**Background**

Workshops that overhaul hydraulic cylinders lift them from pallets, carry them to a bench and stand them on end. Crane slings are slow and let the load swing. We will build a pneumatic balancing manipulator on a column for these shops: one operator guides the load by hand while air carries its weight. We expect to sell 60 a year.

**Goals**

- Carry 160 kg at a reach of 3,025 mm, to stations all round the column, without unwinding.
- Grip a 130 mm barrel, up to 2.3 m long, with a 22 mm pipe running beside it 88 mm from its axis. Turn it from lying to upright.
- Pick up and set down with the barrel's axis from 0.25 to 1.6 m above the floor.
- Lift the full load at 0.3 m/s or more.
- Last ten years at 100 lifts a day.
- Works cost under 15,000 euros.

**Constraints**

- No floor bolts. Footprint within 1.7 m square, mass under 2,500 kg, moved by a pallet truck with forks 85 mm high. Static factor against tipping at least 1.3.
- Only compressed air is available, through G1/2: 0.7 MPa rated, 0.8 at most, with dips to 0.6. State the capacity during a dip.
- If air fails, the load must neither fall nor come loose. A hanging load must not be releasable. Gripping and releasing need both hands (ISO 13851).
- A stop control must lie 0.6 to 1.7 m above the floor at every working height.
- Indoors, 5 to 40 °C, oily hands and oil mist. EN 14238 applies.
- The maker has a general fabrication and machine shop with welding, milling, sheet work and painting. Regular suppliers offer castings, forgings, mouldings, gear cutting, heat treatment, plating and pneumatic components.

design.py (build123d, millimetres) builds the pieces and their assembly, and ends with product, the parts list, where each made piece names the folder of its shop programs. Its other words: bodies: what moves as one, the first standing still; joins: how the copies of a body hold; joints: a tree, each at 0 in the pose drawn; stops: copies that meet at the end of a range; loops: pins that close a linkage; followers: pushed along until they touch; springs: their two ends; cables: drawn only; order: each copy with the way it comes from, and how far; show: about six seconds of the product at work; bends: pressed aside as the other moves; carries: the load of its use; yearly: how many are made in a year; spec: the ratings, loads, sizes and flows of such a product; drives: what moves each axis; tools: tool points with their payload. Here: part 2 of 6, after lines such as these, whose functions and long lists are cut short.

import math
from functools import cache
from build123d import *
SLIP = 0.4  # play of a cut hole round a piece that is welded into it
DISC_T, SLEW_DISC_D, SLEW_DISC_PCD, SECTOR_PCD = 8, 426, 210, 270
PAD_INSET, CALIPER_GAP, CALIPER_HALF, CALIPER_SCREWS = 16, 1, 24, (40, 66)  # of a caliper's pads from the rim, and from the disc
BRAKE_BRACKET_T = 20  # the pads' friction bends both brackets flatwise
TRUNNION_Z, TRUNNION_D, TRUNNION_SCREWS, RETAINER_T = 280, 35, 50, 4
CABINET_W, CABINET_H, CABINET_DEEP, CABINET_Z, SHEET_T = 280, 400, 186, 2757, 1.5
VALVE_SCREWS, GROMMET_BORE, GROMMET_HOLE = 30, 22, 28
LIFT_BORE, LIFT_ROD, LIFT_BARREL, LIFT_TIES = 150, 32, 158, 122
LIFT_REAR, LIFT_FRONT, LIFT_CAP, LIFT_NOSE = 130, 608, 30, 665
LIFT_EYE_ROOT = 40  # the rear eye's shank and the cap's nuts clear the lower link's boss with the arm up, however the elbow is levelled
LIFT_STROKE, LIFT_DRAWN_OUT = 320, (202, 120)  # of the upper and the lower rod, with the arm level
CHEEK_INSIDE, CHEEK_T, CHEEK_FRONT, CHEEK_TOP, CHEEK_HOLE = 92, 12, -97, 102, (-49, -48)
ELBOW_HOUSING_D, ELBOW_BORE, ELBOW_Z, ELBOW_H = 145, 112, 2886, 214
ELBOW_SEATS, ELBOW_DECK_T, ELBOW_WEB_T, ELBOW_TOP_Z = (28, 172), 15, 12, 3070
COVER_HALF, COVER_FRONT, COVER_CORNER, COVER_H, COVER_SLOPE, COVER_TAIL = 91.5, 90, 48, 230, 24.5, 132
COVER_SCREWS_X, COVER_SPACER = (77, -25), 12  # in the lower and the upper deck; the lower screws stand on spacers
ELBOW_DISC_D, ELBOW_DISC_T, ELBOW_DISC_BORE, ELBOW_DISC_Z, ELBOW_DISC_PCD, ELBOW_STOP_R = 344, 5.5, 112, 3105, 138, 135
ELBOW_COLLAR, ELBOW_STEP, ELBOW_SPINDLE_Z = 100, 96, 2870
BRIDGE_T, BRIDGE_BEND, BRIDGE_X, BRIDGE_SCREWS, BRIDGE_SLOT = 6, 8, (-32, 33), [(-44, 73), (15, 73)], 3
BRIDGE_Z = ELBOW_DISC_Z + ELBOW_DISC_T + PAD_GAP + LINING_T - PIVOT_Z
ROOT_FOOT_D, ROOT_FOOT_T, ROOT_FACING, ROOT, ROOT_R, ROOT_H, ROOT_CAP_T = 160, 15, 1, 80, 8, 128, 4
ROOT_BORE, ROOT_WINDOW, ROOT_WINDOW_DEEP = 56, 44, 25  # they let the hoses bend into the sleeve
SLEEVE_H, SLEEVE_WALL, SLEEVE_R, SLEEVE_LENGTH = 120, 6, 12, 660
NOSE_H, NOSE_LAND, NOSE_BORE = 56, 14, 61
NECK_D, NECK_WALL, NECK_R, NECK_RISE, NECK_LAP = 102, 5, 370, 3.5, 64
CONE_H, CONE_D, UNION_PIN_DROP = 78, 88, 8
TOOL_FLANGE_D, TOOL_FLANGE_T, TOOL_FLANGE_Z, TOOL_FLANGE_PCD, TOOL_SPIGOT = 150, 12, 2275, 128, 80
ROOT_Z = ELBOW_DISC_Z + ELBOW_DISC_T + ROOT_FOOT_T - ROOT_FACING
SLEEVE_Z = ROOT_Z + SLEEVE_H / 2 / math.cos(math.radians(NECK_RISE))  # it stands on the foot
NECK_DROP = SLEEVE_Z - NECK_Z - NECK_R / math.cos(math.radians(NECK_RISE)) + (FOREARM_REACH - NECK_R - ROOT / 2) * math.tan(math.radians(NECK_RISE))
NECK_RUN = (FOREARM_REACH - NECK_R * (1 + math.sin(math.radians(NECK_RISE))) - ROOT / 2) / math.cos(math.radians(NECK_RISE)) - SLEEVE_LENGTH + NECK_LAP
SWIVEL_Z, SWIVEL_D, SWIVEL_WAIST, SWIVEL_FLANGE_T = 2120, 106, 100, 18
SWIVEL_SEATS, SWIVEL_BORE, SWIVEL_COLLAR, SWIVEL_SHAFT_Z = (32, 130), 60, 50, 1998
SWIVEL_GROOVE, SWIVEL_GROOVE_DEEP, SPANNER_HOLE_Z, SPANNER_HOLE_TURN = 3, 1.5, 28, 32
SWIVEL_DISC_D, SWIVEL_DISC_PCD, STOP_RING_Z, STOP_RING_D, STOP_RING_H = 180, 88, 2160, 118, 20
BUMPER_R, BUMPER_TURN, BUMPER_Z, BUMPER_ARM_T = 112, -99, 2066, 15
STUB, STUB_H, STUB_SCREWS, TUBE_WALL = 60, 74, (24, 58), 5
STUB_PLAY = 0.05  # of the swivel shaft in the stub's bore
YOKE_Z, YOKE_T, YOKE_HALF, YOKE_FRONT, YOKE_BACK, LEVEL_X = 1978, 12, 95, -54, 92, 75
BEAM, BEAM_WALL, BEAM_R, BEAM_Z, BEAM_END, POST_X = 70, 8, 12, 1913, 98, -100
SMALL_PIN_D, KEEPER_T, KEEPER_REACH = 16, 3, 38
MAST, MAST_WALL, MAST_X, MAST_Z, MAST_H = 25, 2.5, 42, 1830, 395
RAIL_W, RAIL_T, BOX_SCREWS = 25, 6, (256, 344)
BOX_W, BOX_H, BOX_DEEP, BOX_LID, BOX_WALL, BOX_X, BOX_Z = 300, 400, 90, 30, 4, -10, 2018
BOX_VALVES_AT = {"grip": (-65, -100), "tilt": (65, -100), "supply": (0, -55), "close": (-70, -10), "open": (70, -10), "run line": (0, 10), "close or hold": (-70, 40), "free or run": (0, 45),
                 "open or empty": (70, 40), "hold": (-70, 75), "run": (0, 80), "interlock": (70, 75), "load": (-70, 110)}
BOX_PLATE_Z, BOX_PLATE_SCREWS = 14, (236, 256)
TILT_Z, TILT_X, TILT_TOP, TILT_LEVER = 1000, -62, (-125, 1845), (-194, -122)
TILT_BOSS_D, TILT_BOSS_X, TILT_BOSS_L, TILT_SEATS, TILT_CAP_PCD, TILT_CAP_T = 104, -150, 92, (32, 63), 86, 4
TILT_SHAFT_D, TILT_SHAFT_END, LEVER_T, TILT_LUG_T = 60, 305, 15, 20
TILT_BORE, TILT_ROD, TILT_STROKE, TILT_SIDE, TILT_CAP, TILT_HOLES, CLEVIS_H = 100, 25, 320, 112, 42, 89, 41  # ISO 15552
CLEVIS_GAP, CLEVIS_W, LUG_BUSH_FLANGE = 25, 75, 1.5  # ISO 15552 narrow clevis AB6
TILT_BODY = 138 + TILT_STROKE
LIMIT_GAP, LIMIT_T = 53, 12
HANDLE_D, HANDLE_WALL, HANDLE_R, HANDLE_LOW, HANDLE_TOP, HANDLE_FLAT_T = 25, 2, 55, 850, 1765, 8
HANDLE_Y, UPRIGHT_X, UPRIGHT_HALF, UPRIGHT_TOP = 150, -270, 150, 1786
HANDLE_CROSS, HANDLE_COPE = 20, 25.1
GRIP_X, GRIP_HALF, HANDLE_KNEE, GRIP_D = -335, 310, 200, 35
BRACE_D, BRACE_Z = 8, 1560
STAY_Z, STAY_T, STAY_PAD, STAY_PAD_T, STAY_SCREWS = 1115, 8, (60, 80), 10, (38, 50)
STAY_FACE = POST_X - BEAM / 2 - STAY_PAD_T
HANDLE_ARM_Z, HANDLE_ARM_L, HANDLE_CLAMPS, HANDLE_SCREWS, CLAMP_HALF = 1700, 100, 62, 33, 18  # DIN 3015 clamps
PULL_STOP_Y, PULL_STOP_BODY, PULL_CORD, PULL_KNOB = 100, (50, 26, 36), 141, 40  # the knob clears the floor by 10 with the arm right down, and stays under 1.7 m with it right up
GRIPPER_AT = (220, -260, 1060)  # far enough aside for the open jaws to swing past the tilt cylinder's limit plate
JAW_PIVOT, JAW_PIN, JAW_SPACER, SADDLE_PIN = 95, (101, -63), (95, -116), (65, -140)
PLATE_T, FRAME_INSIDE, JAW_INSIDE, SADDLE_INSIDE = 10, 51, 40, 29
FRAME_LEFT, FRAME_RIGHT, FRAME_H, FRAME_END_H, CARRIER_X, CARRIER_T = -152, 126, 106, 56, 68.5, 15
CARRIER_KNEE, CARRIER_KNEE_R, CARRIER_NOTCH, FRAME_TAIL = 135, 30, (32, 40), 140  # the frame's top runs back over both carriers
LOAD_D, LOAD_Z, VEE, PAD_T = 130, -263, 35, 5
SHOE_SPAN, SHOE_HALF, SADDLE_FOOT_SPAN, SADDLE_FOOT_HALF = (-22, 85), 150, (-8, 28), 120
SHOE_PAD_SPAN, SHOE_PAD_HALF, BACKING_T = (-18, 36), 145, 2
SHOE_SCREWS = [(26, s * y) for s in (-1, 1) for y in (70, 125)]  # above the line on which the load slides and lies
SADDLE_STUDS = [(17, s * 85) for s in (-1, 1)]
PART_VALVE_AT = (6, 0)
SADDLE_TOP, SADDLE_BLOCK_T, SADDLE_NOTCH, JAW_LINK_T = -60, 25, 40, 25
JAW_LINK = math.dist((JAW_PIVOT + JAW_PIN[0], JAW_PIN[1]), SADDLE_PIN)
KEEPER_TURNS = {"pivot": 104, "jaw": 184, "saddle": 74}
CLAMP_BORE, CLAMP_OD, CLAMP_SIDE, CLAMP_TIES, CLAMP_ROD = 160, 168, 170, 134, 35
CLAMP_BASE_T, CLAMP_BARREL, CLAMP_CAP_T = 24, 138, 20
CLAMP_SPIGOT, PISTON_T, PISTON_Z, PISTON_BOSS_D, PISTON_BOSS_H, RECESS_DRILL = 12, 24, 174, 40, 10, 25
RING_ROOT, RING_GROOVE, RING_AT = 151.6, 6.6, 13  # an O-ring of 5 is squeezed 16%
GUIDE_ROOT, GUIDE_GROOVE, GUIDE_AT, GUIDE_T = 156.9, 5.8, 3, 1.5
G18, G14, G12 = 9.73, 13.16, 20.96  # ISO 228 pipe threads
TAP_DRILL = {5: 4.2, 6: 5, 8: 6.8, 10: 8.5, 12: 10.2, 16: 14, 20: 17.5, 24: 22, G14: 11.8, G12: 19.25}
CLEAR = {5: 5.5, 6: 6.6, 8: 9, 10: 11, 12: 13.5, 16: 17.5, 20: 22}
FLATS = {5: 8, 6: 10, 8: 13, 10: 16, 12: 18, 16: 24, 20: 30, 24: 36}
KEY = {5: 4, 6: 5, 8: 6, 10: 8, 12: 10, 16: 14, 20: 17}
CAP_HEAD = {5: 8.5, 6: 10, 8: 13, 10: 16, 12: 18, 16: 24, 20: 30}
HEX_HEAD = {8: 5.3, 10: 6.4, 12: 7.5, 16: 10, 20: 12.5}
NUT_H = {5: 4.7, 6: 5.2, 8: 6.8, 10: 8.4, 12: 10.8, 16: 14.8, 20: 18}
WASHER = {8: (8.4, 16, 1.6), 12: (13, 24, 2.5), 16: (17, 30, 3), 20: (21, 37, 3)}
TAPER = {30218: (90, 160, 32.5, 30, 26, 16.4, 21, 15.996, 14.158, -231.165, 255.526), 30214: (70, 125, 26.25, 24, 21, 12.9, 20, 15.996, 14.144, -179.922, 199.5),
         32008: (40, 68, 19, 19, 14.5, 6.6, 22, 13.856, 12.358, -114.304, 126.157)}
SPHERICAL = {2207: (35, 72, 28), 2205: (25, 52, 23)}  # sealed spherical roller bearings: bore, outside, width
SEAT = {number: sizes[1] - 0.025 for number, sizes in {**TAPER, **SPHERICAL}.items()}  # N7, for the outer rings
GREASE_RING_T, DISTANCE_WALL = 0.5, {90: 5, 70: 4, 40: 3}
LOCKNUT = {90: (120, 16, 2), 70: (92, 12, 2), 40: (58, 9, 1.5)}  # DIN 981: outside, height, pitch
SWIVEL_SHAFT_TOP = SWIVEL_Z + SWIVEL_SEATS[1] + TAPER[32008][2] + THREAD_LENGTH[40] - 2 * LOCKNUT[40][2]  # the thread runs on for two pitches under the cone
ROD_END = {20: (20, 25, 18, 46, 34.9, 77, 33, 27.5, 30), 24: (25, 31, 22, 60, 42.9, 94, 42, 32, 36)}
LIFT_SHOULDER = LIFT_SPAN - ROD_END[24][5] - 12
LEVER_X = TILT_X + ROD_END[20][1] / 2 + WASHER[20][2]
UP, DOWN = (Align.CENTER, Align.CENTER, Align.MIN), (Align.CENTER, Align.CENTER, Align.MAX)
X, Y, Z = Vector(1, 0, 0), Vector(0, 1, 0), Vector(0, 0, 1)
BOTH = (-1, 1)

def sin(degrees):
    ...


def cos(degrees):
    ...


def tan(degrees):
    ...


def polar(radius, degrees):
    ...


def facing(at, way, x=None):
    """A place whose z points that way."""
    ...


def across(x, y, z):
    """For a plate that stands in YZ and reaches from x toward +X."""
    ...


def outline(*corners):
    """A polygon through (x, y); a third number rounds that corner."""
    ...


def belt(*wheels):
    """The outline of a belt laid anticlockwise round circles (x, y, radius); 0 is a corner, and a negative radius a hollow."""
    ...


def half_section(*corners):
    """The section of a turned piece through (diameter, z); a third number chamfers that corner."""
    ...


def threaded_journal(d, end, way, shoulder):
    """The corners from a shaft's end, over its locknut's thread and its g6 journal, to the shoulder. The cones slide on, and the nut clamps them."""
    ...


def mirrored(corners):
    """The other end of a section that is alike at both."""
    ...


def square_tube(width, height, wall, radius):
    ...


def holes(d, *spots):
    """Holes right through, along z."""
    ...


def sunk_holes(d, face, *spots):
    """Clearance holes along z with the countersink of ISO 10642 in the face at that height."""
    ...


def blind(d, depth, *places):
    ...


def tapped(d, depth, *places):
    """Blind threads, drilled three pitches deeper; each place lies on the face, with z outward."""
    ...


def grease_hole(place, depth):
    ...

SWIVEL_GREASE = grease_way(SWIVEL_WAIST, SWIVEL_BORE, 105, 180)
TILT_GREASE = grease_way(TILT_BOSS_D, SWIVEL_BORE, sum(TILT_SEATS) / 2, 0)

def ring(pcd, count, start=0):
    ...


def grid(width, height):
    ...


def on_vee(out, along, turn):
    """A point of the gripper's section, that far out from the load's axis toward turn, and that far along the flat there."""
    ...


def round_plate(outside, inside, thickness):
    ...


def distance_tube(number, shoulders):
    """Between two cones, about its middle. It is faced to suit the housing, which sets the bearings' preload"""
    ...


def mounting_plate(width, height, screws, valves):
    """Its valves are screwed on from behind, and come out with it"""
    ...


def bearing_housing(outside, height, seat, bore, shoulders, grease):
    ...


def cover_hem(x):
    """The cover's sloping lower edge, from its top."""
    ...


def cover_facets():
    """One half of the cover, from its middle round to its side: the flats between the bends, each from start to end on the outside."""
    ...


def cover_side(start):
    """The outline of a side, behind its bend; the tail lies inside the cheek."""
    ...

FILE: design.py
def cover_screws():
    return list(zip(COVER_SCREWS_X, (ELBOW_Z - ELBOW_TOP_Z - ELBOW_DECK_T / 2, -ELBOW_DECK_T / 2)))


def make_elbow_cover():
    facets = cover_facets()
    with BuildPart() as cover:
        for start, end in facets:
            way = (end - start).normalized()
            inward = Vector(way.Y, -way.X)
            with BuildSketch(Plane(start, x_dir=way, z_dir=inward)):
                if end.X < COVER_TAIL:
                    add(outline((0, cover_hem(start.X)), ((end - start).length, cover_hem(end.X)), ((end - start).length, 0), (0, 0)))
                else:
                    add(outline(*[(x - start.X, z) for x, z in cover_side(start.X)]))
            extrude(amount=SHEET_T)
            if end.X < COVER_TAIL:
                with BuildSketch(Plane(end, x_dir=inward, z_dir=-way)):
                    Rectangle(SHEET_T, -cover_hem(end.X), align=(Align.MIN, Align.MAX))
                revolve(axis=Axis(end + inward * 2 * SHEET_T, -Z), revolution_arc=45)
        blind(CLEAR[6], SHEET_T, *[facing((x, COVER_HALF, z), Y) for x, z in cover_screws()])
        mirror(about=Plane.XZ)
    return cover.part


def make_cover_floor():
    corner, length = COVER_CORNER / cos(COVER_SLOPE), (COVER_FRONT + COVER_TAIL) / cos(COVER_SLOPE)
    side = [(0, COVER_HALF - COVER_CORNER), (corner, COVER_HALF), (length, COVER_HALF)]
    with BuildPart() as floor:
        extrude(outline(*side, *[(x, -y) for x, y in side[::-1]]), SHEET_T)
    return floor.part


def bridge_leg():
    """The outline of a leg below its bend, about the upper elbow pin."""
    top, (front, back) = BRIDGE_Z - BRIDGE_BEND, BRIDGE_X
    return [(front, top), (front, top - 6), (-63, 92, 10), (-63, 54, 12), (back, 54, 12), (back, top)]


def make_brake_bridge():
    half, t, r = CHEEK_INSIDE + CHEEK_T, BRIDGE_T, BRIDGE_BEND
    with BuildPart() as bridge:
        with BuildSketch(Plane.YZ.offset(BRIDGE_X[0])):
            with Locations((0, BRIDGE_Z - 2 * r)):
                RectangleRounded(2 * (half + t), 2 * (2 * r + t), r + t)
                RectangleRounded(2 * half, 4 * r, r, mode=Mode.SUBTRACT)
            with Locations((0, BRIDGE_Z - r)):
                Rectangle(4 * half, 100, align=(Align.CENTER, Align.MIN), mode=Mode.INTERSECT)
        extrude(amount=BRIDGE_X[1] - BRIDGE_X[0])
        with BuildSketch(Plane.XZ.offset(half), Plane.XZ.offset(-half - t)):
            add(outline(*bridge_leg()))
            with Locations(*BRIDGE_SCREWS):
                SlotCenterToCenter(BRIDGE_SLOT, CLEAR[8], rotation=90, mode=Mode.SUBTRACT)
        extrude(amount=t)
    return bridge.part


def make_elbow_spindle():
    """The forearm's post stands on its end, and the foot lies round the step."""
    journal, post, spigot = TAPER[30214][0], ROOT_Z - ELBOW_SPINDLE_Z, ROOT_BORE - SLIP
    shoulder, foot, top = ELBOW_Z + ELBOW_SEATS[1] + TAPER[30214][2] - ELBOW_SPINDLE_Z, post - ROOT_FOOT_T, post + 6
    with BuildPart() as spindle:
        revolve(half_section((25, 0, 2), *threaded_journal(journal, 0, 1, shoulder), (ELBOW_COLLAR, shoulder, 2), (ELBOW_COLLAR, foot), (ELBOW_STEP, foot), (ELBOW_STEP, post, 1),
                             (spigot, post), (spigot, top, 1), (25, top, 2)), Axis.Z)
    return spindle.part


def make_elbow_distance_tube():
    return distance_tube(30214, ELBOW_SEATS)


def make_elbow_disc():
    """Its countersunk face looks down. It is thin, so that the brake bends it against the bridge's lining and both faces rub."""
    with BuildPart() as disc:
        add(round_plate(ELBOW_DISC_D, ELBOW_DISC_BORE, ELBOW_DISC_T))
        sunk_holes(8, ELBOW_DISC_T, *ring(ELBOW_DISC_PCD, 4, 45))
        holes(CLEAR[12], (ELBOW_STOP_R, 0))
    return disc.part


# ---------------------------------------------------------------- forearm and swivel
def make_root_foot():
    """The disc's seat looks down. It is faced square to the spindle after welding, round a land that centres the disc."""
    with BuildPart() as foot:
        Cylinder(ROOT_FOOT_D / 2, ROOT_FOOT_T - ROOT_FACING, align=UP)
        Cylinder((ELBOW_DISC_BORE - SLIP) / 2, ROOT_FOOT_T, align=UP)
        holes(ELBOW_STEP + SLIP, (0, 0))
        holes(8, *ring(ELBOW_DISC_PCD, 4, 45))
    return foot.part


def make_root_post():
    """Bored from solid bar, and welded all round with a throat of 8: each lift of the rated load changes the stress by 35 MPa."""
    with BuildPart() as post:
        with BuildSketch():
            RectangleRounded(ROOT, ROOT, ROOT_R)
        extrude(amount=ROOT_H)
        holes(ROOT_BORE, (0, 0))
        blind(ROOT_WINDOW, ROOT_WINDOW_DEEP, across(ROOT / 2, 0, SLEEVE_Z - ROOT_Z))
    return post.part


def make_root_cap():
    with BuildPart() as cap:
        with BuildSketch():
            RectangleRounded(ROOT - 2, ROOT - 2, ROOT_R - 1)
        extrude(amount=ROOT_CAP_T)
    return cap.part


def sleeve_notch():
    """Fits the gooseneck and its nose at the inside of both side walls, and is welded along its whole edge."""
    mouth = math.sqrt((NECK_D / 2) ** 2 - (ROOT / 2 - SLEEVE_WALL) ** 2)
    taper, tip = SLEEVE_LENGTH - NECK_LAP - NOSE_LAND, SLEEVE_LENGTH - NECK_LAP - NOSE_H
    side = [(SLEEVE_LENGTH + 20, mouth, 0), (taper, mouth - 10, 10), (taper - 16, 5, 20)]
    return belt(*side, (tip + 15, 0, 15), *[(x, -y, r) for x, y, r in side[::-1]])


def make_sleeve():
    with BuildPart() as sleeve:
        with BuildSketch(Plane.YZ.offset(-ROOT)):
            add(square_tube(ROOT, SLEEVE_H, SLEEVE_WALL, SLEEVE_R))
        extrude(amount=SLEEVE_LENGTH + ROOT)
        split(bisect_by=Plane((0, 0, 0), z_dir=(cos(NECK_RISE), 0, -sin(NECK_RISE))))
        with BuildSketch(Plane.XZ):
            add(sleeve_notch())
        extrude(amount=ROOT, both=True, mode=Mode.SUBTRACT)
    return sleeve.part


def make_gooseneck():
    with BuildPart() as tube:
        with BuildLine(Plane.XZ) as path:
            Line((0, 0), (0, NECK_DROP))
            bend = CenterArc((-NECK_R, NECK_DROP), NECK_R, 0, 90 + NECK_RISE)
            PolarLine(bend @ 1, NECK_RUN, 180 + NECK_RISE)
        with BuildSketch():
            Circle(NECK_D / 2)
            Circle(NECK_D / 2 - NECK_WALL, mode=Mode.SUBTRACT)
        sweep(path=path.line)
    return tube.part


def make_neck_nose():
    tip = ROOT - 2 * SLEEVE_WALL - 1
    with BuildPart() as nose:
        revolve(half_section((NECK_D - 2 * NECK_WALL, 0), (NECK_D, 0), (NECK_D, NOSE_LAND), (tip, NOSE_H), (NOSE_BORE, NOSE_H), (NOSE_BORE, NOSE_H / 2), (NECK_D - 2 * NECK_WALL, 8)), Axis.Z)
    return nose.part


def make_neck_cone():
    with BuildPart() as cone:
        revolve(half_section((TOOL_SPIGOT - 2, 0), (CONE_D, 0), (CONE_D, 12), (NECK_D, CONE_H - 16), (NECK_D, CONE_H), (NECK_D - 2 * NECK_WALL, CONE_H),
                             (NECK_D - 2 * NECK_WALL, CONE_H - 16), (TOOL_SPIGOT - 2, 12)), Axis.Z)
        blind(6, 2 * NECK_WALL, facing((-NECK_D / 2, 0, CONE_H - UNION_PIN_DROP), -X))  # for the screw that stands free in the union's keyway, set in threadlocker
    return cone.part


def make_tool_flange():
    with BuildPart() as flange:
        add(round_plate(TOOL_FLANGE_D, TOOL_SPIGOT + SLIP, TOOL_FLANGE_T))
        holes(CLEAR[8], *ring(TOOL_FLANGE_PCD, 6))
    return flange.part


def make_swivel_housing():
    seat, top, (low, high) = SEAT[32008], TOOL_FLANGE_Z - SWIVEL_Z, SWIVEL_SEATS
    flange, waist, ring_top, root = top - SWIVEL_FLANGE_T, 85, STOP_RING_Z + STOP_RING_H - SWIVEL_Z, SWIVEL_D - 2 * SWIVEL_GROOVE_DEEP
    groove = [(SWIVEL_D, ring_top + 1), (root, ring_top + 1), (root, ring_top + 1 + SWIVEL_GROOVE), (SWIVEL_D, ring_top + 1 + SWIVEL_GROOVE)]
    with BuildPart() as housing:
        revolve(half_section((seat, 0, 1), (SWIVEL_D, 0, 1), *groove, (SWIVEL_D, waist), (SWIVEL_WAIST, waist), (SWIVEL_WAIST, flange), (TOOL_FLANGE_D, flange, 1), (TOOL_FLANGE_D, top, 1),
                             (TOOL_SPIGOT, top), (TOOL_SPIGOT, top + 4, 1), (seat, top + 4, 1), (seat, high), (SWIVEL_BORE, high), (SWIVEL_BORE, low), (seat, low)), Axis.Z)
        holes(CLEAR[8], *ring(TOOL_FLANGE_PCD, 6))
        tapped(6, 12, *[facing((x, y, 0), -Z) for x, y in ring(SWIVEL_DISC_PCD, 4, 45)])
        grease_hole(*SWIVEL_GREASE)
        blind(5, 6, Rot(0, 0, SPANNER_HOLE_TURN) * across(SWIVEL_D / 2, 0, SPANNER_HOLE_Z))  # for a pin spanner
    return housing.part


def make_stop_ring():
    with BuildPart() as collar:
        revolve(half_section((SWIVEL_D + 0.2, 0, 0.5), (STOP_RING_D, 0, 1.5), (STOP_RING_D, STOP_RING_H, 1.5), (SWIVEL_D + 0.2, STOP_RING_H, 0.5)), Axis.Z)
        blind(6, 10, across(STOP_RING_D / 2, 0, STOP_RING_H / 2))
    return collar.part


def make_swivel_disc():
    """Its countersunk face looks down."""
    with BuildPart() as disc:
        add(round_plate(SWIVEL_DISC_D, SWIVEL_BORE, DISC_T))
        sunk_holes(6, DISC_T, *ring(SWIVEL_DISC_PCD, 4, 45))
    return disc.part


def make_swivel_shaft():
    journal, top, bore = TAPER[32008][0], SWIVEL_SHAFT_TOP - SWIVEL_SHAFT_Z, TAP_DRILL[24]
    shoulder, land = SWIVEL_Z + SWIVEL_SEATS[0] - TAPER[32008][2] - SWIVEL_SHAFT_Z, BUMPER_Z + BUMPER_ARM_T + 5 - SWIVEL_SHAFT_Z
    with BuildPart() as shaft:
        revolve(half_section((bore, 0, 2), (SWIVEL_COLLAR - STUB_PLAY, 0, 1), (SWIVEL_COLLAR - STUB_PLAY, land), (SWIVEL_COLLAR, land + 1), (SWIVEL_COLLAR, shoulder, 1),
                             *threaded_journal(journal, top, -1, shoulder)[::-1], (24, top), (24, top - 18), (bore, top - 18)), Axis.Z)
        blind(10, 18, *[facing((s * SWIVEL_COLLAR / 2, 0, YOKE_Z + YOKE_T + z - SWIVEL_SHAFT_Z), X * s) for s in BOTH for z in STUB_SCREWS])
    return shaft.part


def make_swivel_distance_tube():
    return distance_tube(32008, SWIVEL_SEATS)


def make_bumper_arm():
    """Its bumper meets a dog that is added to the stop ring where the swivel is to be limited; none is fitted."""
    with BuildPart() as arm:
        extrude(belt((0, 0, 38), (BUMPER_R, 0, 14)), BUMPER_ARM_T)
        holes(SWIVEL_COLLAR + 0.2, (0, 0))
        holes(10, (BUMPER_R, 0))
        blind(8, 16, facing((-38, 0, BUMPER_ARM_T / 2), -X))
    return arm.part


def make_bumper_pin():
    """Knurled where its sleeve grips."""
    with BuildPart() as pin:
        revolve(half_section((0, -14), (10, -14, 1), (10, -3), (7.6, -3), (7.6, 0), (16, 0), (16, 18), (12, 18), (12, 90, 1), (0, 90)), Axis.Z)
    return pin.part


def make_bumper_sleeve():
    with BuildPart() as sleeve:
        revolve(half_section((11.9, 0, 0.5), (24, 0, 1), (24, 82, 3), (11.9, 82)), Axis.Z)
    return sleeve.part


# ---------------------------------------------------------------- tool post
def make_stub():
    """Solid bar, bored for the swivel shaft after welding."""
    with BuildPart() as stub:
        with BuildSketch():
            RectangleRounded(STUB, STUB, 8)
        extrude(amount=STUB_H)
        revolve(half_section((0, 0), (SWIVEL_COLLAR, 0), (SWIVEL_COLLAR, STUB_H - 1), (SWIVEL_COLLAR + 2, STUB_H), (0, STUB_H)), Axis.Z, mode=Mode.SUBTRACT)
        blind(CLEAR[10], STUB, *[across(STUB / 2, 0, z) for z in STUB_SCREWS])
    return stub.part


def make_yoke_plate():
    with BuildPart() as plate:
        extrude(outline((-YOKE_HALF, YOKE_FRONT, 10), (YOKE_HALF, YOKE_FRONT, 10), (YOKE_HALF, YOKE_BACK, 25), (-YOKE_HALF, YOKE_BACK, 25)), YOKE_T)
        holes(47, (0, 0))
        holes(12, (-LEVEL_X, 0), (LEVEL_X, 0))
    return plate.part


def make_yoke_ear():
    with BuildPart() as ear:
        extrude(belt((0, 0, 24), (72, YOKE_Z - BEAM_Z, 0), (-72, YOKE_Z - BEAM_Z, 0)), PLATE_T)
        holes(SMALL_PIN_D, (0, 0))
        holes(6, polar(KEEPER_REACH, 45))
    return ear.part


def make_swivel_brake_bracket():
    """Welded all round to the yoke plate, where the slipping brake gives 28 MPa. x counts from the caliper's pads, and y from the middle of the disc."""
    foot = YOKE_Z + YOKE_T - SWIVEL_Z + DISC_T / 2
    with BuildPart() as bracket:
        extrude(outline((-40, foot), (12, foot), (16, -27, 6), (-16, -27, 6)), BRAKE_BRACKET_T)
        holes(CLEAR[8], *[(0, -z) for z in CALIPER_SCREWS])
    return bracket.part


def make_mast():
    with BuildPart() as mast:
        extrude(square_tube(MAST, MAST, MAST_WALL, 4), MAST_H)
    return mast.part


def make_box_rail():
    with BuildPart() as rail:
        with BuildSketch():
            SlotCenterToCenter(BOX_SCREWS[0], RAIL_W)
        extrude(amount=RAIL_T)
        holes(CLEAR[6], *[(s * BOX_SCREWS[0] / 2, 0) for s in BOTH])
    return rail.part


def make_valve_plate():
    return mounting_plate(BOX_W - 40, BOX_H - 120, BOX_PLATE_SCREWS, BOX_VALVES_AT)


def make_beam():
    with BuildPart() as beam:
        with BuildSketch(Plane.YZ.offset(BEAM_END)):
            add(square_tube(BEAM, BEAM, BEAM_WALL, BEAM_R))
        extrude(amount=POST_X - BEAM / 2 - BEAM_END)
        holes(SMALL_PIN_D, (0, 0))
    return beam.part


def make_post():
    """Along x from the tilt axis, whose boss it sits on."""
    start = math.sqrt((TILT_BOSS_D / 2) ** 2 - (BEAM / 2 - TUBE_WALL) ** 2)  # where its side walls meet the boss
    with BuildPart() as post:
        with BuildSketch(Plane.YZ.offset(start)):
            add(square_tube(BEAM, BEAM, TUBE_WALL, 8))
        extrude(amount=BEAM_Z - BEAM / 2 - TILT_Z - start)
        holes(TILT_BOSS_D, (0, 0))
    return post.part


def make_tilt_boss():
    with BuildPart() as boss:
        add(bearing_housing(TILT_BOSS_D, TILT_BOSS_L, SEAT[32008], SWIVEL_BORE, TILT_SEATS, TILT_GREASE))
        tapped(5, 10, *[facing((x, y, 0), -Z) for x, y in ring(TILT_CAP_PCD, 3)])
    return boss.part


def make_tilt_cap():
    with BuildPart() as cap:
        Cylinder(TILT_BOSS_D / 2 - 1, TILT_CAP_T, align=UP)
        holes(CLEAR[5], *ring(TILT_CAP_PCD, 3))
    return cap.part


def make_tilt_lug():
    y, z = -BEAM / 2 - TILT_TOP[0], BEAM_Z - TILT_TOP[1]
    with BuildPart() as lug:
        extrude(belt((0, 0, 24), (y, z - 27, 0), (y, z + 27, 0), (35, z + 7, 20)), TILT_LUG_T)
        holes(23, (0, 0))
    return lug.part


def make_clevis_pin():
    head, d = CLEVIS_W / 2, 19.95
    groove, end = -head - 0.3, -head - 5.5
    with BuildPart() as pin:
        revolve(half_section((0, end), (d, end, 1), (d, groove - 1.3), (19, groove - 1.3), (19, groove), (d, groove), (d, head), (28, head), (28, head + 5, 1), (0, head + 5)), Axis.Z)  # groove DIN 471
    return pin.part


def make_limit_plate():
    """The rod's nut meets it at the end of the tilt."""
    half = TILT_HOLES / 2
    with BuildPart() as plate:
        extrude(belt((0, 0, 32), (half, half, 13), (0, 0, 32), (-half, -half, 13)), LIMIT_T)
        holes(TILT_ROD + 2, (0, 0))
        holes(CLEAR[10], (half, half), (-half, -half))
    return plate.part


def make_tilt_shaft():
    journal, start = TAPER[32008][0], TILT_BOSS_X + 1
    shoulder = TILT_BOSS_X + TILT_SEATS[1] + TAPER[32008][2]
    with BuildPart() as shaft:
        revolve(half_section((0, start), *threaded_journal(journal, start, 1, shoulder), (SWIVEL_COLLAR, shoulder, 1), (SWIVEL_COLLAR, LEVER_X - 8), (TILT_SHAFT_D, LEVER_X - 8, 1),
                             (TILT_SHAFT_D, TILT_SHAFT_END, 1.5), (0, TILT_SHAFT_END)), Axis.Z)
    return shaft.part


def make_tilt_distance_tube():
    return distance_tube(32008, TILT_SEATS)


def make_tilt_lever():
    with BuildPart() as lever:
        extrude(belt((0, 0, 48), (*TILT_LEVER, 30)), LEVER_T)
        holes(TILT_SHAFT_D + SLIP, (0, 0))
        holes(20.5, TILT_LEVER)
    return lever.part


def make_carrier():
    """Bevelled, and welded through to the frame's side and under its top, which takes the upright load's moment edgewise"""
    y, z = GRIPPER_AT[1] + FRAME_INSIDE + PLATE_T, GRIPPER_AT[2] - TILT_Z
    top = z + FRAME_H
    with BuildPart() as arm:
        with BuildSketch():
            add(belt((0, 0, 48), (GRIPPER_AT[1] + CARRIER_KNEE, top - CARRIER_KNEE_R, CARRIER_KNEE_R), (y, top, 0), (y, z + 2, 0)))
            with Locations((y, top)):
                RectangleRounded(2 * CARRIER_NOTCH[0], 2 * CARRIER_NOTCH[1], 10, mode=Mode.SUBTRACT)  # room for a tie rod's nut and its spanner
        extrude(amount=CARRIER_T)
        holes(TILT_SHAFT_D + SLIP, (0, 0))
    return arm.part


# ---------------------------------------------------------------- handles
def handle_corners():
    """The corners of the hand bar, about the middle of the handle."""
    near = [(GRIP_X, -GRIP_HALF, HANDLE_LOW), (GRIP_X, -GRIP_HALF, HANDLE_TOP), (UPRIGHT_X - HANDLE_CROSS, -HANDLE_KNEE, HANDLE_TOP)]
    return [Vector(x - UPRIGHT_X, y, z - HANDLE_LOW) for x, y, z in near + [(x, -y, z) for x, y, z in near[::-1]]]


def make_hand_bar():
    corners = handle_corners()
    with BuildPart() as bar:
        with BuildLine() as path:
            start = corners[0]
            for before, corner, after in zip(corners, corners[1:], corners[2:]):
                way_in, way_out = (corner - before).normalized(), (after - corner).normalized()
                cut = HANDLE_R * tan(way_in.get_angle(way_out) / 2)
                Line(start, corner - way_in * cut)
                start = corner + way_out * cut
                TangentArc(corner - way_in * cut, start, tangent=way_in)
            Line(start, corners[-1])
        with BuildSketch(Plane(corners[0])):
            Circle(HANDLE_D / 2)
            Circle(HANDLE_D / 2 - HANDLE_WALL, mode=Mode.SUBTRACT)
        sweep(path=path.line)
    return bar.part


def make_handle_upright():
    """Along x, and coped for the hand bar."""
    with BuildPart() as tube:
        with BuildSketch(Plane.YZ):
            Circle(HANDLE_D / 2)
            Circle(HANDLE_D / 2 - HANDLE_WALL, mode=Mode.SUBTRACT)
        extrude(amount=UPRIGHT_TOP - HANDLE_LOW)
        holes(HANDLE_COPE, (HANDLE_TOP - HANDLE_LOW, HANDLE_CROSS))
    return tube.part


def make_handle_brace():
    with BuildPart() as rod:
        Cylinder(BRACE_D / 2, 2 * UPRIGHT_HALF - HANDLE_D)
    return rod.part


def make_handle_stay():
    """Ties both uprights to the foot of the post; about the near one."""
    reach, half, far = STAY_FACE - STAY_T - UPRIGHT_X, STAY_PAD[0] / 2, 2 * UPRIGHT_HALF
    with BuildPart() as stay:
        with BuildSketch():
            add(belt((0, 0, 20), (reach, -half, 0), (reach, half, 0), (0, far, 20)))
            add(outline((12, 25, 10), (reach - 30, 10, 10), (12, far - 80, 6)), mode=Mode.SUBTRACT)
        extrude(amount=STAY_T)
        holes(HANDLE_D + SLIP, (0, 0), (0, far))
    return stay.part


def stay_plate(thickness, hole):
    with BuildPart() as plate:
        with BuildSketch():
            RectangleRounded(*STAY_PAD, 4)
        extrude(amount=thickness)
        holes(hole, *grid(*STAY_SCREWS))
    return plate.part


def make_stay_pad():
    return stay_plate(STAY_PAD_T, 8)


def make_stay_foot():
    return stay_plate(STAY_T, CLEAR[8])


def handle_feet():
    return [(x, s * y) for s in BOTH for x, y in ((GRIP_X - UPRIGHT_X, GRIP_HALF), (0, UPRIGHT_HALF))]

def make_handle_flat():
    grip, r = GRIP_X - UPRIGHT_X, GRIP_D / 2
    with BuildPart() as flat:
        extrude(belt((grip, -GRIP_HALF, r), (0, -UPRIGHT_HALF, r), (0, UPRIGHT_HALF, r), (grip, GRIP_HALF, r), (-2 * r, UPRIGHT_HALF - 8, -r), (-2 * r, 8 - UPRIGHT_HALF, -r)), HANDLE_FLAT_T)
        holes(CLEAR[8], *handle_feet())
        holes(CLEAR[5], *[(0, PULL_STOP_Y + s * VALVE_SCREWS / 2) for s in BOTH])
    return flat.part


def make_handle_arm():
    with BuildPart() as arm:
        extrude(square_tube(30, 80, 3, 6), HANDLE_ARM_L)
    return arm.part


def handle_plate(reach, thickness, hole):
    with BuildPart() as plate:
        extrude(outline((-27, -46, 4), (reach, -46, 4), (reach, 46, 4), (-27, 46, 4)), thickness)
        holes(hole, *grid(HANDLE_SCREWS, HANDLE_CLAMPS))
    return plate.part


def make_handle_seat():
    return handle_plate(75, 8, 6)


def make_handle_cover():
    return handle_plate(56, 6, CLEAR[6])


# ---------------------------------------------------------------- gripper
def keeper_screw(pin, kind, side=1):
    x, y = polar(KEEPER_REACH, KEEPER_TURNS[kind])
    return side * (pin[0] + x), pin[1] + y


def make_frame_side():
    with BuildPart() as side:
        with BuildSketch():
            add(belt((FRAME_LEFT, FRAME_H, 0), (FRAME_LEFT + 12, 48, 12), (-JAW_PIVOT, 0, 27), (-40, 10, -8), (42, 10, -8), (JAW_PIVOT, 0, 27), (FRAME_RIGHT, 45, 0), (FRAME_RIGHT, FRAME_H, 0)))
            with Locations(*[(s * CLAMP_TIES / 2, FRAME_H) for s in BOTH]):
                RectangleRounded(50, 66, 5, mode=Mode.SUBTRACT)  # windows for the tie rods' nuts
        extrude(amount=PLATE_T)
        holes(32, (-123, 78))
        holes(SMALL_PIN_D, (-JAW_PIVOT, 0), (JAW_PIVOT, 0))
        holes(6, *[keeper_screw((JAW_PIVOT, 0), "pivot", s) for s in BOTH])
    return side.part


def make_frame_top():
    half = CLAMP_SIDE / 2
    tail = [(half, half, 10), (half, FRAME_TAIL, 5), (-half, FRAME_TAIL, 5), (-half, half, 10)]
    with BuildPart() as top:
        extrude(outline((FRAME_LEFT + 4, -FRAME_INSIDE - 5), (FRAME_LEFT + 40, -half, 10), (FRAME_RIGHT - 4, -half, 10), (FRAME_RIGHT - 4, half, 10), *tail, (FRAME_LEFT + 40, half, 10), (FRAME_LEFT + 4, FRAME_INSIDE + 5)), PLATE_T)
        holes(CLAMP_ROD + 4, (0, 0))
        holes(CLEAR[12], *grid(CLAMP_TIES, CLAMP_TIES))
    return top.part


def make_frame_end():
    with BuildPart() as end:
        with BuildSketch():
            Rectangle(2 * FRAME_INSIDE, FRAME_END_H, align=(Align.CENTER, Align.MAX))
            with Locations((0, -FRAME_END_H - 30)):
                Circle(45, mode=Mode.SUBTRACT)
        extrude(amount=PLATE_T)
    return end.part


def make_jaw_plate():
    back = LOAD_D / 2 + PAD_T + PLATE_T
    seat = [(x - JAW_PIVOT, z, 0) for x, z in (on_vee(back, 100, -VEE), on_vee(back, 20, -VEE), on_vee(back + 18, 26, -VEE))]
    with BuildPart() as jaw:
        extrude(belt((0, 0, 25), (30, -92, -26), (34, -200, 8), *seat, (40, -195, 34), (86, -114, 30), (100, -58, 18)), PLATE_T)
        holes(SMALL_PIN_D + 2, (0, 0))
        holes(SMALL_PIN_D, JAW_PIN)
        holes(SMALL_PIN_D + SLIP, JAW_SPACER)
        holes(6, keeper_screw(JAW_PIN, "jaw"))
    return jaw.part


def make_jaw_spacer():
    end = JAW_INSIDE + PLATE_T + 2
    half = [(24, JAW_INSIDE, 0.5), (SMALL_PIN_D, JAW_INSIDE), (SMALL_PIN_D, end, 1), (0, end)]
    with BuildPart() as spacer:
        revolve(half_section(*half, *mirrored(half)), Axis.Z)
    return spacer.part


def make_shoe():
    low, high = SHOE_SPAN
    with BuildPart() as shoe:
        extrude(outline((low, -SHOE_HALF, 10), (45, -SHOE_HALF, 10), (high, -70, 10), (high, 70, 10), (45, SHOE_HALF, 10), (low, SHOE_HALF, 10)), PLATE_T)
        holes(CLEAR[5], *SHOE_SCREWS)
    return shoe.part


def strip(span, half, thickness):
    with BuildPart() as flat:
        with Locations((sum(span) / 2, 0)):
            Box(span[1] - span[0], 2 * half, thickness, align=UP)
    return flat.part


def make_shoe_pad():
    """Hard laminate, with a friction of 0.35 against the 0.7 at which the vee would lock: the load slides up it to its seat."""
    with BuildPart() as pad:
        add(strip(SHOE_PAD_SPAN, SHOE_PAD_HALF, PAD_T))
        sunk_holes(5, PAD_T, *SHOE_SCREWS)
    return pad.part


def make_saddle_pad():
    """Rubber, which holds the upright load by friction."""
    with BuildPart() as pad:
        add(strip(SADDLE_FOOT_SPAN, SADDLE_FOOT_HALF, PAD_T))
        holes(8, PART_VALVE_AT)
    return pad.part


def make_pad_backing():
    with BuildPart() as backing:
        add(strip(SADDLE_FOOT_SPAN, SADDLE_FOOT_HALF, BACKING_T))
        holes(8, PART_VALVE_AT)
        holes(6, *SADDLE_STUDS)
    return backing.part


def saddle_seat(x):
    """The height of the back of a saddle's foot at x."""
    return LOAD_Z + (LOAD_D / 2 + PAD_T + PLATE_T - x * sin(VEE)) / cos(VEE)


def make_saddle_cheek():
    side = [(SADDLE_NOTCH, SADDLE_TOP - 34, 6), (SADDLE_NOTCH, saddle_seat(SADDLE_NOTCH)), (60, saddle_seat(60)), (87, -150, 20), (88, -100, 20), (70, -68, 10), (48, SADDLE_TOP, 10)]
    with BuildPart() as cheek:
        extrude(outline(*side, *[(-c[0], *c[1:]) for c in side[::-1]]), PLATE_T)
        holes(SMALL_PIN_D, *[(s * SADDLE_PIN[0], SADDLE_PIN[1]) for s in BOTH])
        holes(6, *[keeper_screw(SADDLE_PIN, "saddle", s) for s in BOTH])
    return cheek.part


def make_saddle_block():
    with BuildPart() as block:
        Box(84, 2 * SADDLE_INSIDE, SADDLE_BLOCK_T, align=UP)
        holes(20.5, (0, 0))
    return block.part


def make_saddle_rib():
    foot, reach = saddle_seat(SADDLE_NOTCH), SADDLE_FOOT_HALF - SADDLE_INSIDE - PLATE_T - 4
    with BuildPart() as rib:
        extrude(outline((0, foot), (reach, foot), (reach, foot + 12), (30, foot + 55, 30), (12, SADDLE_TOP - 3), (0, SADDLE_TOP - 3)), 8)
    return rib.part


def make_saddle_foot():
    """The two leave 61 between them, so that the load's pipe passes when it lies 19 aside."""
    with BuildPart() as foot:
        add(strip(SADDLE_FOOT_SPAN, SADDLE_FOOT_HALF, PLATE_T - BACKING_T))
        holes(10, PART_VALVE_AT)
        holes(CLEAR[6], *SADDLE_STUDS)
    return foot.part


def make_jaw_link():
    with BuildPart() as link:
        with BuildSketch():
            with Locations((JAW_LINK / 2, 0)):
                SlotCenterToCenter(JAW_LINK, 42)
        extrude(amount=JAW_LINK_T)
        holes(22, (0, 0), (JAW_LINK, 0))
    return link.part


def link_bush(inside):
    """Pressed into the link from one side."""
    collar, spigot = inside - 0.3 - JAW_LINK_T / 2, 22.04
    with BuildPart() as bush:
        revolve(half_section((SMALL_PIN_D, -12, 0.5), (spigot, -12, 0.8), (spigot, 0), (30, 0), (30, collar, 0.5), (SMALL_PIN_D, collar, 0.5)), Axis.Z)
    return bush.part


def make_jaw_bush():
    return link_bush(JAW_INSIDE)


def make_saddle_bush():
    return link_bush(SADDLE_INSIDE)


def keeper_pin(inside):
    """Its keeper is welded on at +z."""
    half, d = inside + PLATE_T, SMALL_PIN_D - 0.05
    with BuildPart() as pin:
        revolve(half_section((0, -half - 3), (d, -half - 3, 1.5), (d, half + KEEPER_T + 3, 0.5), (0, half + KEEPER_T + 3)), Axis.Z)
    return pin.part


def make_pivot_pin():
    return keeper_pin(FRAME_INSIDE)


def make_jaw_pin():
    return keeper_pin(JAW_INSIDE)


def make_saddle_pin():
    return keeper_pin(SADDLE_INSIDE)


def make_yoke_pin():
    return keeper_pin(BEAM / 2 + 0.5)


def make_keeper():
    with BuildPart() as keeper:
        with BuildSketch():
            Circle(12)
            Rectangle(KEEPER_REACH, 8, align=(Align.MIN, Align.CENTER))
            with Locations((KEEPER_REACH, 0)):
                Circle(8)
        extrude(amount=KEEPER_T)
        holes(SMALL_PIN_D + 0.2, (0, 0))
        holes(CLEAR[6], (KEEPER_REACH, 0))
    return keeper.part


def cap_spigot(z):
    """The corners of an end cap's spigot, with the groove of its O-ring"""
    d = CLAMP_BORE - 0.1
    return [(d, z), (d, z + 2), (RING_ROOT, z + 2), (RING_ROOT, z + 2 + RING_GROOVE), (d, z + 2 + RING_GROOVE), (d, z + CLAMP_SPIGOT, 1)]


def clamp_port(side, z, top):
    """A G1/4 port from +x, and its way up into the barrel."""
    tapped(G14, 12, across(side, 0, z))
    blind(8, 28, across(side, 0, z))
    blind(6, top - z, (side - 22, 0, top))


def make_clamp_base():
    top = CLAMP_BASE_T + CLAMP_SPIGOT
    with BuildPart() as base:
        with BuildSketch():
            RectangleRounded(CLAMP_SIDE, CLAMP_SIDE, 10)
        extrude(amount=CLAMP_BASE_T)
        revolve(half_section((0, CLAMP_BASE_T), *cap_spigot(CLAMP_BASE_T), (0, top)), Axis.Z)
        holes(CLAMP_ROD + 4, (0, 0))  # guide bush
        blind(CLAMP_ROD + 10, 7.5, facing((0, 0, 0), -Z))  # rod seal
        holes(CLEAR[12], *grid(CLAMP_TIES, CLAMP_TIES))
        clamp_port(CLAMP_SIDE / 2, CLAMP_BASE_T / 2, top)
    return base.part


def make_clamp_cap():
    top = CLAMP_CAP_T + CLAMP_SPIGOT
    floor = top - PISTON_BOSS_H
    recess = [(PISTON_BOSS_D + 4, top), (PISTON_BOSS_D + 4, floor), (RECESS_DRILL, floor), (0, floor - RECESS_DRILL / 2 * tan(20))]  # for the piston's boss
    with BuildPart() as cap:
        revolve(half_section((0, 0), (CLAMP_OD, 0, 0.5), (CLAMP_OD, CLAMP_CAP_T), *cap_spigot(CLAMP_CAP_T), *recess), Axis.Z)
        clamp_port(CLAMP_OD / 2, CLAMP_CAP_T / 2, top)
    return cap.part


def make_clamp_barrel():
    with BuildPart() as barrel:
        revolve(half_section((CLAMP_BORE, 0, 1), (CLAMP_OD, 0, 0.5), (CLAMP_OD, CLAMP_BARREL, 0.5), (CLAMP_BORE, CLAMP_BARREL, 1)), Axis.Z)
    return barrel.part


def make_clamp_lid():
    with BuildPart() as lid:
        with BuildSketch():
            RectangleRounded(CLAMP_SIDE, CLAMP_SIDE, 10)
        extrude(amount=PLATE_T)
        holes(CLEAR[12], *grid(CLAMP_TIES, CLAMP_TIES))
    return lid.part


def make_piston():
    """Runs on its guide strip, clear of the barrel."""
    d, top = CLAMP_BORE - 0.6, PISTON_T + PISTON_BOSS_H
    grooves = [corner for root, z, width in ((GUIDE_ROOT, GUIDE_AT, GUIDE_GROOVE), (RING_ROOT, RING_AT, RING_GROOVE)) for corner in ((d, z), (root, z), (root, z + width), (d, z + width))]
    with BuildPart() as piston:
        revolve(half_section((20, 0), (d, 0, 1), *grooves, (d, PISTON_T, 1), (PISTON_BOSS_D, PISTON_T), (PISTON_BOSS_D, top, 1), (20, top)), Axis.Z)
    return piston.part


def make_piston_rod():
    top, d, stud = PISTON_Z - SADDLE_TOP, CLAMP_ROD - 0.05, SADDLE_BLOCK_T + 27
    end = top + PISTON_T + PISTON_BOSS_H - 1
    with BuildPart() as rod:
        revolve(half_section((0, -stud), (20, -stud, 2), (20, 0), (d, 0, 1.5), (d, top, 1), (16.4, top), (16.4, top + 5), (20, top + 5), (20, end, 2), (0, end)), Axis.Z)
    return rod.part


# ---------------------------------------------------------------- bought: fasteners
def hexagon(flats, low, height, mode=Mode.ADD):
    with BuildSketch(Plane.XY.offset(low)) as shape:
        RegularPolygon(flats / 2, 6, major_radius=False)
    extrude(shape.sketch, height, mode=mode)


def make_cap_screw(d, length):
    with BuildPart() as screw:
        revolve(half_section((0, -length), (d, -length, 0.5), (d, 0), (CAP_HEAD[d], 0), (CAP_HEAD[d], d, d / 10), (0, d)), Axis.Z)
        hexagon(KEY[d], d / 2, d, Mode.SUBTRACT)
    return screw.part


def make_button_screw(d, length):
    head = {5: 9.5, 6: 10.5, 8: 14}[d]
    with BuildPart() as screw:
        revolve(half_section((0, -length), (d, -length, 0.5), (d, 0), (head, 0), (head, 0.1 * d), (0.8 * head, 0.38 * d), (0.8 * d, 0.55 * d), (0, 0.55 * d)), Axis.Z)
        hexagon(KEY[d] - 1, 0.15 * d, d, Mode.SUBTRACT)
    return screw.part


def make_sunk_screw(d, length):
    with BuildPart() as screw:
        revolve(half_section((0, -length), (d, -length, 0.5), (d, -0.62 * d), (2.24 * d, 0), (0, 0)), Axis.Z)
        hexagon(KEY[d] - 1 - (d > 8), -0.4 * d, d, Mode.SUBTRACT)
    return screw.part


def make_set_screw(d, length):
    with BuildPart() as screw:
        revolve(half_section((0, -length), (d, -length, 0.6), (d, 0), (0, 0)), Axis.Z)
        hexagon(d / 2, -0.5 * d, d, Mode.SUBTRACT)
    return screw.part


def make_bolt(d, length):
    with BuildPart() as bolt:
        revolve(half_section((0, -length), (d, -length, 0.6), (d, 0), (0, 0)), Axis.Z)
        hexagon(FLATS[d], 0, HEX_HEAD[d])
    return bolt.part


def make_stud(d, length):
    with BuildPart() as stud:
        revolve(half_section((0, -length), (d, -length, 0.6), (d, 0, 0.6), (0, 0)), Axis.Z)
    return stud.part


def make_clinch_stud(d, length):
    """Its head is flush with the far face of the sheet."""
    with BuildPart() as stud:
        revolve(half_section((0, 0), (d, 0), (d, length, 0.6), (0, length)), Axis.Z)
    return stud.part


def make_nut(d, thin=False):
    with BuildPart() as nut:
        hexagon(FLATS[d], 0, d / 2 if thin else NUT_H[d])
        holes(d, (0, 0))
    return nut.part


def make_insert_nut():
    """M20, with a nylon insert."""
    with BuildPart() as nut:
        revolve(half_section((20, 0), (28, 0), (28, 24, 2), (20, 24)), Axis.Z)
        hexagon(FLATS[20], 0, NUT_H[20])
        holes(20, (0, 0))
    return nut.part


def make_dome_nut():
    with BuildPart() as nut:
        with Locations((0, 0, 15.45)):
            Sphere(8.55)
            Cylinder(8.55, 8, align=DOWN)
        hexagon(FLATS[12], 0, 9.6)
        blind(12, 14.4, facing((0, 0, 0), -Z))
    return nut.part


def make_washer(d):
    bore, outside, thickness = WASHER[d]
    return round_plate(outside, bore, thickness)


def make_locknut(d):
    outside, height, _ = LOCKNUT[d]
    with BuildPart() as nut:
        revolve(half_section((d, 0), (outside, 0, 3), (outside, height, 0.5), (d, height)), Axis.Z)
        with PolarLocations(outside / 2, 4):
            Box(6, 7, 2 * height, mode=Mode.SUBTRACT)
    return nut.part


def make_circlip():
    with BuildPart() as clip:
        add(round_plate(25, 19, 1.2))
        with Locations((11, 0)):
            Box(8, 3, 4, mode=Mode.SUBTRACT)
    return clip.part


# ---------------------------------------------------------------- bought: bearings, seals and rod ends
@cache
def make_taper_cup(number):
    _, outside, _, _, width, _, _, angle, _, apex, _ = TAPER[number]
    with BuildPart() as cup:
        revolve(half_section((0.08 - 2 * apex * tan(angle), 0), (outside, 0, 1.5), (outside, width), (0.08 + 2 * (width - apex) * tan(angle), width)), Axis.Z)
    return cup.part


@cache
def make_taper_cone(number):
    bore, _, total, width, _, roller, count, angle, lean, apex, reach = TAPER[number]
    half, long = angle - lean, 0.68 * width
    low, high = total - 0.87 * width, total - 0.19 * width
    small, large = (2 * (z - apex) * tan(lean - half) + 0.6 for z in (low, high))
    with BuildPart() as cone:
        revolve(half_section((bore, total - width), (small + 0.24 * roller, total - width), (small + 0.24 * roller, low), (small, low), (large, high),
                             (large + 0.7 * roller, high), (large + 0.7 * roller, total), (bore, total, 1)), Axis.Z)
        with Locations(*[Rot(0, 0, 360 * k / count) * Pos(0, 0, apex) * Rot(0, lean, 0) * Pos(0, 0, reach) for k in range(count)]):
            Cone((reach - long / 2) * tan(half), (reach + long / 2) * tan(half), long)
    return cone.part


def make_spherical_outer(number):
    _, outside, width = SPHERICAL[number]
    with BuildPart() as outer:
        Cylinder(outside / 2, width)
        chamfer(outer.edges().filter_by(GeomType.CIRCLE), 1)
        Sphere(0.44 * outside + 0.03, mode=Mode.SUBTRACT)
    return outer.part


def make_spherical_inner(number):
    """With the rollers and both seals."""
    bore, outside, width = SPHERICAL[number]
    with BuildPart() as inner:
        Sphere(0.44 * outside)
        Box(outside, outside, width - 2, mode=Mode.INTERSECT)
        Cylinder(0.64 * bore, width)
        holes(bore, (0, 0))
    return inner.part


def make_grease_ring(number):
    """Clamped under a lower cone, it closes the seat."""
    return round_plate(TAPER[number][1] - 0.6, TAPER[number][0], GREASE_RING_T)


def make_grease_nipple():
    with BuildPart() as nipple:
        revolve(half_section((2.5, -5.5), (6, -5.5, 0.6), (6, 3), (4.9, 4.4), (4.9, 5.8), (6.5, 6.8), (6.5, 7.9), (3.2, 10.5), (0, 10.5), (0, 3), (2.5, 3)), Axis.Z)
        hexagon(7, 0, 3)
    return nipple.part


def make_seal(shaft, outside, width):
    """A lip seal, open toward z = 0; its lip is drawn as free."""
    with BuildPart() as seal:
        revolve(half_section((outside, 0, 0.4), (outside, width), (shaft + 2, width), (shaft - 1.4, 0.3 * width), (shaft + 1, 0.1 * width), (shaft + 4, 0.2 * width),
                             (shaft + 4.5, width - 2), (outside - 3, width - 2), (outside - 3, 0)), Axis.Z)
    return seal.part


def make_bush(bore, outside, length):
    return round_plate(outside, bore, length)


def make_flanged_bush():
    """For the tilt lug; its flange lies on z = 0."""
    with BuildPart() as bush:
        revolve(half_section((20, -TILT_LUG_T / 2), (23, -TILT_LUG_T / 2, 0.5), (23, 0), (30, 0), (30, LUG_BUSH_FLANGE), (20, LUG_BUSH_FLANGE, 0.5)), Axis.Z)
    return bush.part


def make_o_ring():
    with BuildPart() as cord:
        Torus(77.5, 2.5)
    return cord.part


def make_rod_end(thread):
    """The eye lies about y, and the shank points to -z."""
    _, _, width, eye, ball, length, deep, shank, flats = ROD_END[thread]
    with BuildPart() as body:
        Cylinder(eye / 2, width, rotation=(90, 0, 0))
        fillet(body.edges().filter_by(GeomType.CIRCLE), 2.5)
        with Locations((0, 0, -length)):
            Cylinder(shank / 2 - 0.2, length - 0.75 * eye, align=UP)
        with Locations((0, 0, -0.75 * eye)):
            Cone(shank / 2 - 0.2, width / 2 - 1, eye / 4 + 5, align=UP)
        hexagon(flats, -length, thread / 2)
        blind(thread, deep, facing((0, 0, -length), -Z))
        Sphere(ball / 2 + 0.03, mode=Mode.SUBTRACT)
    return body.part


def make_rod_end_ball(thread):
    bore, width, _, _, d, *_ = ROD_END[thread]
    with BuildPart() as ball:
        Sphere(d / 2)
        Box(d, d, width, mode=Mode.INTERSECT)
        holes(bore, (0, 0))
    return ball.part


# ---------------------------------------------------------------- bought: cylinders and brakes
LIFT_PORTS = [across(LIFT_BARREL / 2 + 2, 0, z) for z in (LIFT_REAR + LIFT_CAP / 2, LIFT_FRONT - LIFT_CAP / 2)]
TILT_PORTS = [facing((0, TILT_SIDE / 2, z), Y) for z in (CLEVIS_H + TILT_CAP / 2, CLEVIS_H + TILT_BODY - TILT_CAP / 2)]


def make_lift_cylinder():
    """Along z from its trunnion eye."""
    ties, rim = grid(LIFT_TIES, LIFT_TIES), LIFT_BARREL / 2 + 2
    with BuildPart() as body:
        with BuildSketch(Plane.XZ):
            add(belt((0, 0, 29), (LIFT_EYE_ROOT / 2, LIFT_REAR, 0), (-LIFT_EYE_ROOT / 2, LIFT_REAR, 0)))
            Circle(TRUNNION_D / 2, mode=Mode.SUBTRACT)
        extrude(amount=25, both=True)
        with BuildSketch(Plane.XY.offset(LIFT_REAR), Plane.XY.offset(LIFT_FRONT - LIFT_CAP)):
            Circle(rim)
            with PolarLocations(0, 2, 45, 180):
                SlotCenterToCenter(LIFT_TIES / cos(45), 28)
        extrude(amount=LIFT_CAP)
        with Locations((0, 0, LIFT_REAR)):
            Cylinder(LIFT_BARREL / 2, LIFT_FRONT - LIFT_REAR, align=UP)
        revolve(half_section((0, LIFT_FRONT), (80, LIFT_FRONT), (64, LIFT_NOSE - 22), (52, LIFT_NOSE - 22), (52, LIFT_NOSE, 1), (0, LIFT_NOSE)), Axis.Z)
        with BuildSketch(*[Plane.XZ.rotated((0, 0, turn)) for turn in (45, 135)]):
            add(outline((-70, LIFT_FRONT), (70, LIFT_FRONT), (25, LIFT_NOSE - 25), (-25, LIFT_NOSE - 25)))
        extrude(amount=4, both=True)
        with Locations(*[(x, y, LIFT_REAR - 12) for x, y in ties]):
            Cylinder(5, LIFT_FRONT - LIFT_REAR + 24, align=UP)
        with BuildSketch(Plane.XY.offset(LIFT_REAR - 8), Plane.XY.offset(LIFT_FRONT)):
            with Locations(*ties):
                RegularPolygon(8, 6, major_radius=False)
        extrude(amount=8)
        blind(LIFT_BORE, LIFT_FRONT - LIFT_REAR - 2 * LIFT_CAP, (0, 0, LIFT_FRONT - LIFT_CAP))
        blind(LIFT_ROD + 0.1, 100, (0, 0, LIFT_NOSE))
        blind(G12, 14, *LIFT_PORTS)
        blind(10, 30, *LIFT_PORTS)
        for z in (LIFT_REAR + LIFT_CAP + 5, LIFT_FRONT - LIFT_CAP + 20):
            blind(10, 25, (rim - 24, 0, z))
        blind(8, 15, facing((0, 0, -29), -Z))
    return body.part


def make_lift_rod(drawn_out):
    """Its length is ordered so that its stroke ends with the arm down, and has 20 to spare with the arm up."""
    piston, bore = LIFT_REAR + LIFT_CAP + drawn_out, LIFT_BORE - 0.2
    face = LIFT_FRONT - LIFT_CAP - LIFT_STROKE + drawn_out
    with BuildPart() as rod:
        revolve(half_section((0, piston), (bore, piston, 1), (bore, face, 1), (LIFT_ROD, face), (LIFT_ROD, LIFT_SHOULDER), (24, LIFT_SHOULDER), (24, LIFT_SHOULDER + 48, 1.5), (0, LIFT_SHOULDER + 48)), Axis.Z)
    return rod.part


def make_bellows():
    """From the cylinder's nose to the rod's shoulder."""
    start, end, folds = LIFT_NOSE - 15, LIFT_SHOULDER, 18
    step = (end - start - 30) / folds
    crests = [(62 if k % 2 else 48, start + 20 + k * step / 2) for k in range(1, 2 * folds)]
    with BuildPart() as bellows:
        revolve(half_section((52, start), (62, start), (62, start + 20), *crests, (44, end - 10), (44, end), (LIFT_ROD - 1, end), (LIFT_ROD - 1, end - 10),
                             *[(d - 5, z) for d, z in crests[::-1]], (52, start + 20)), Axis.Z)
    return bellows.part
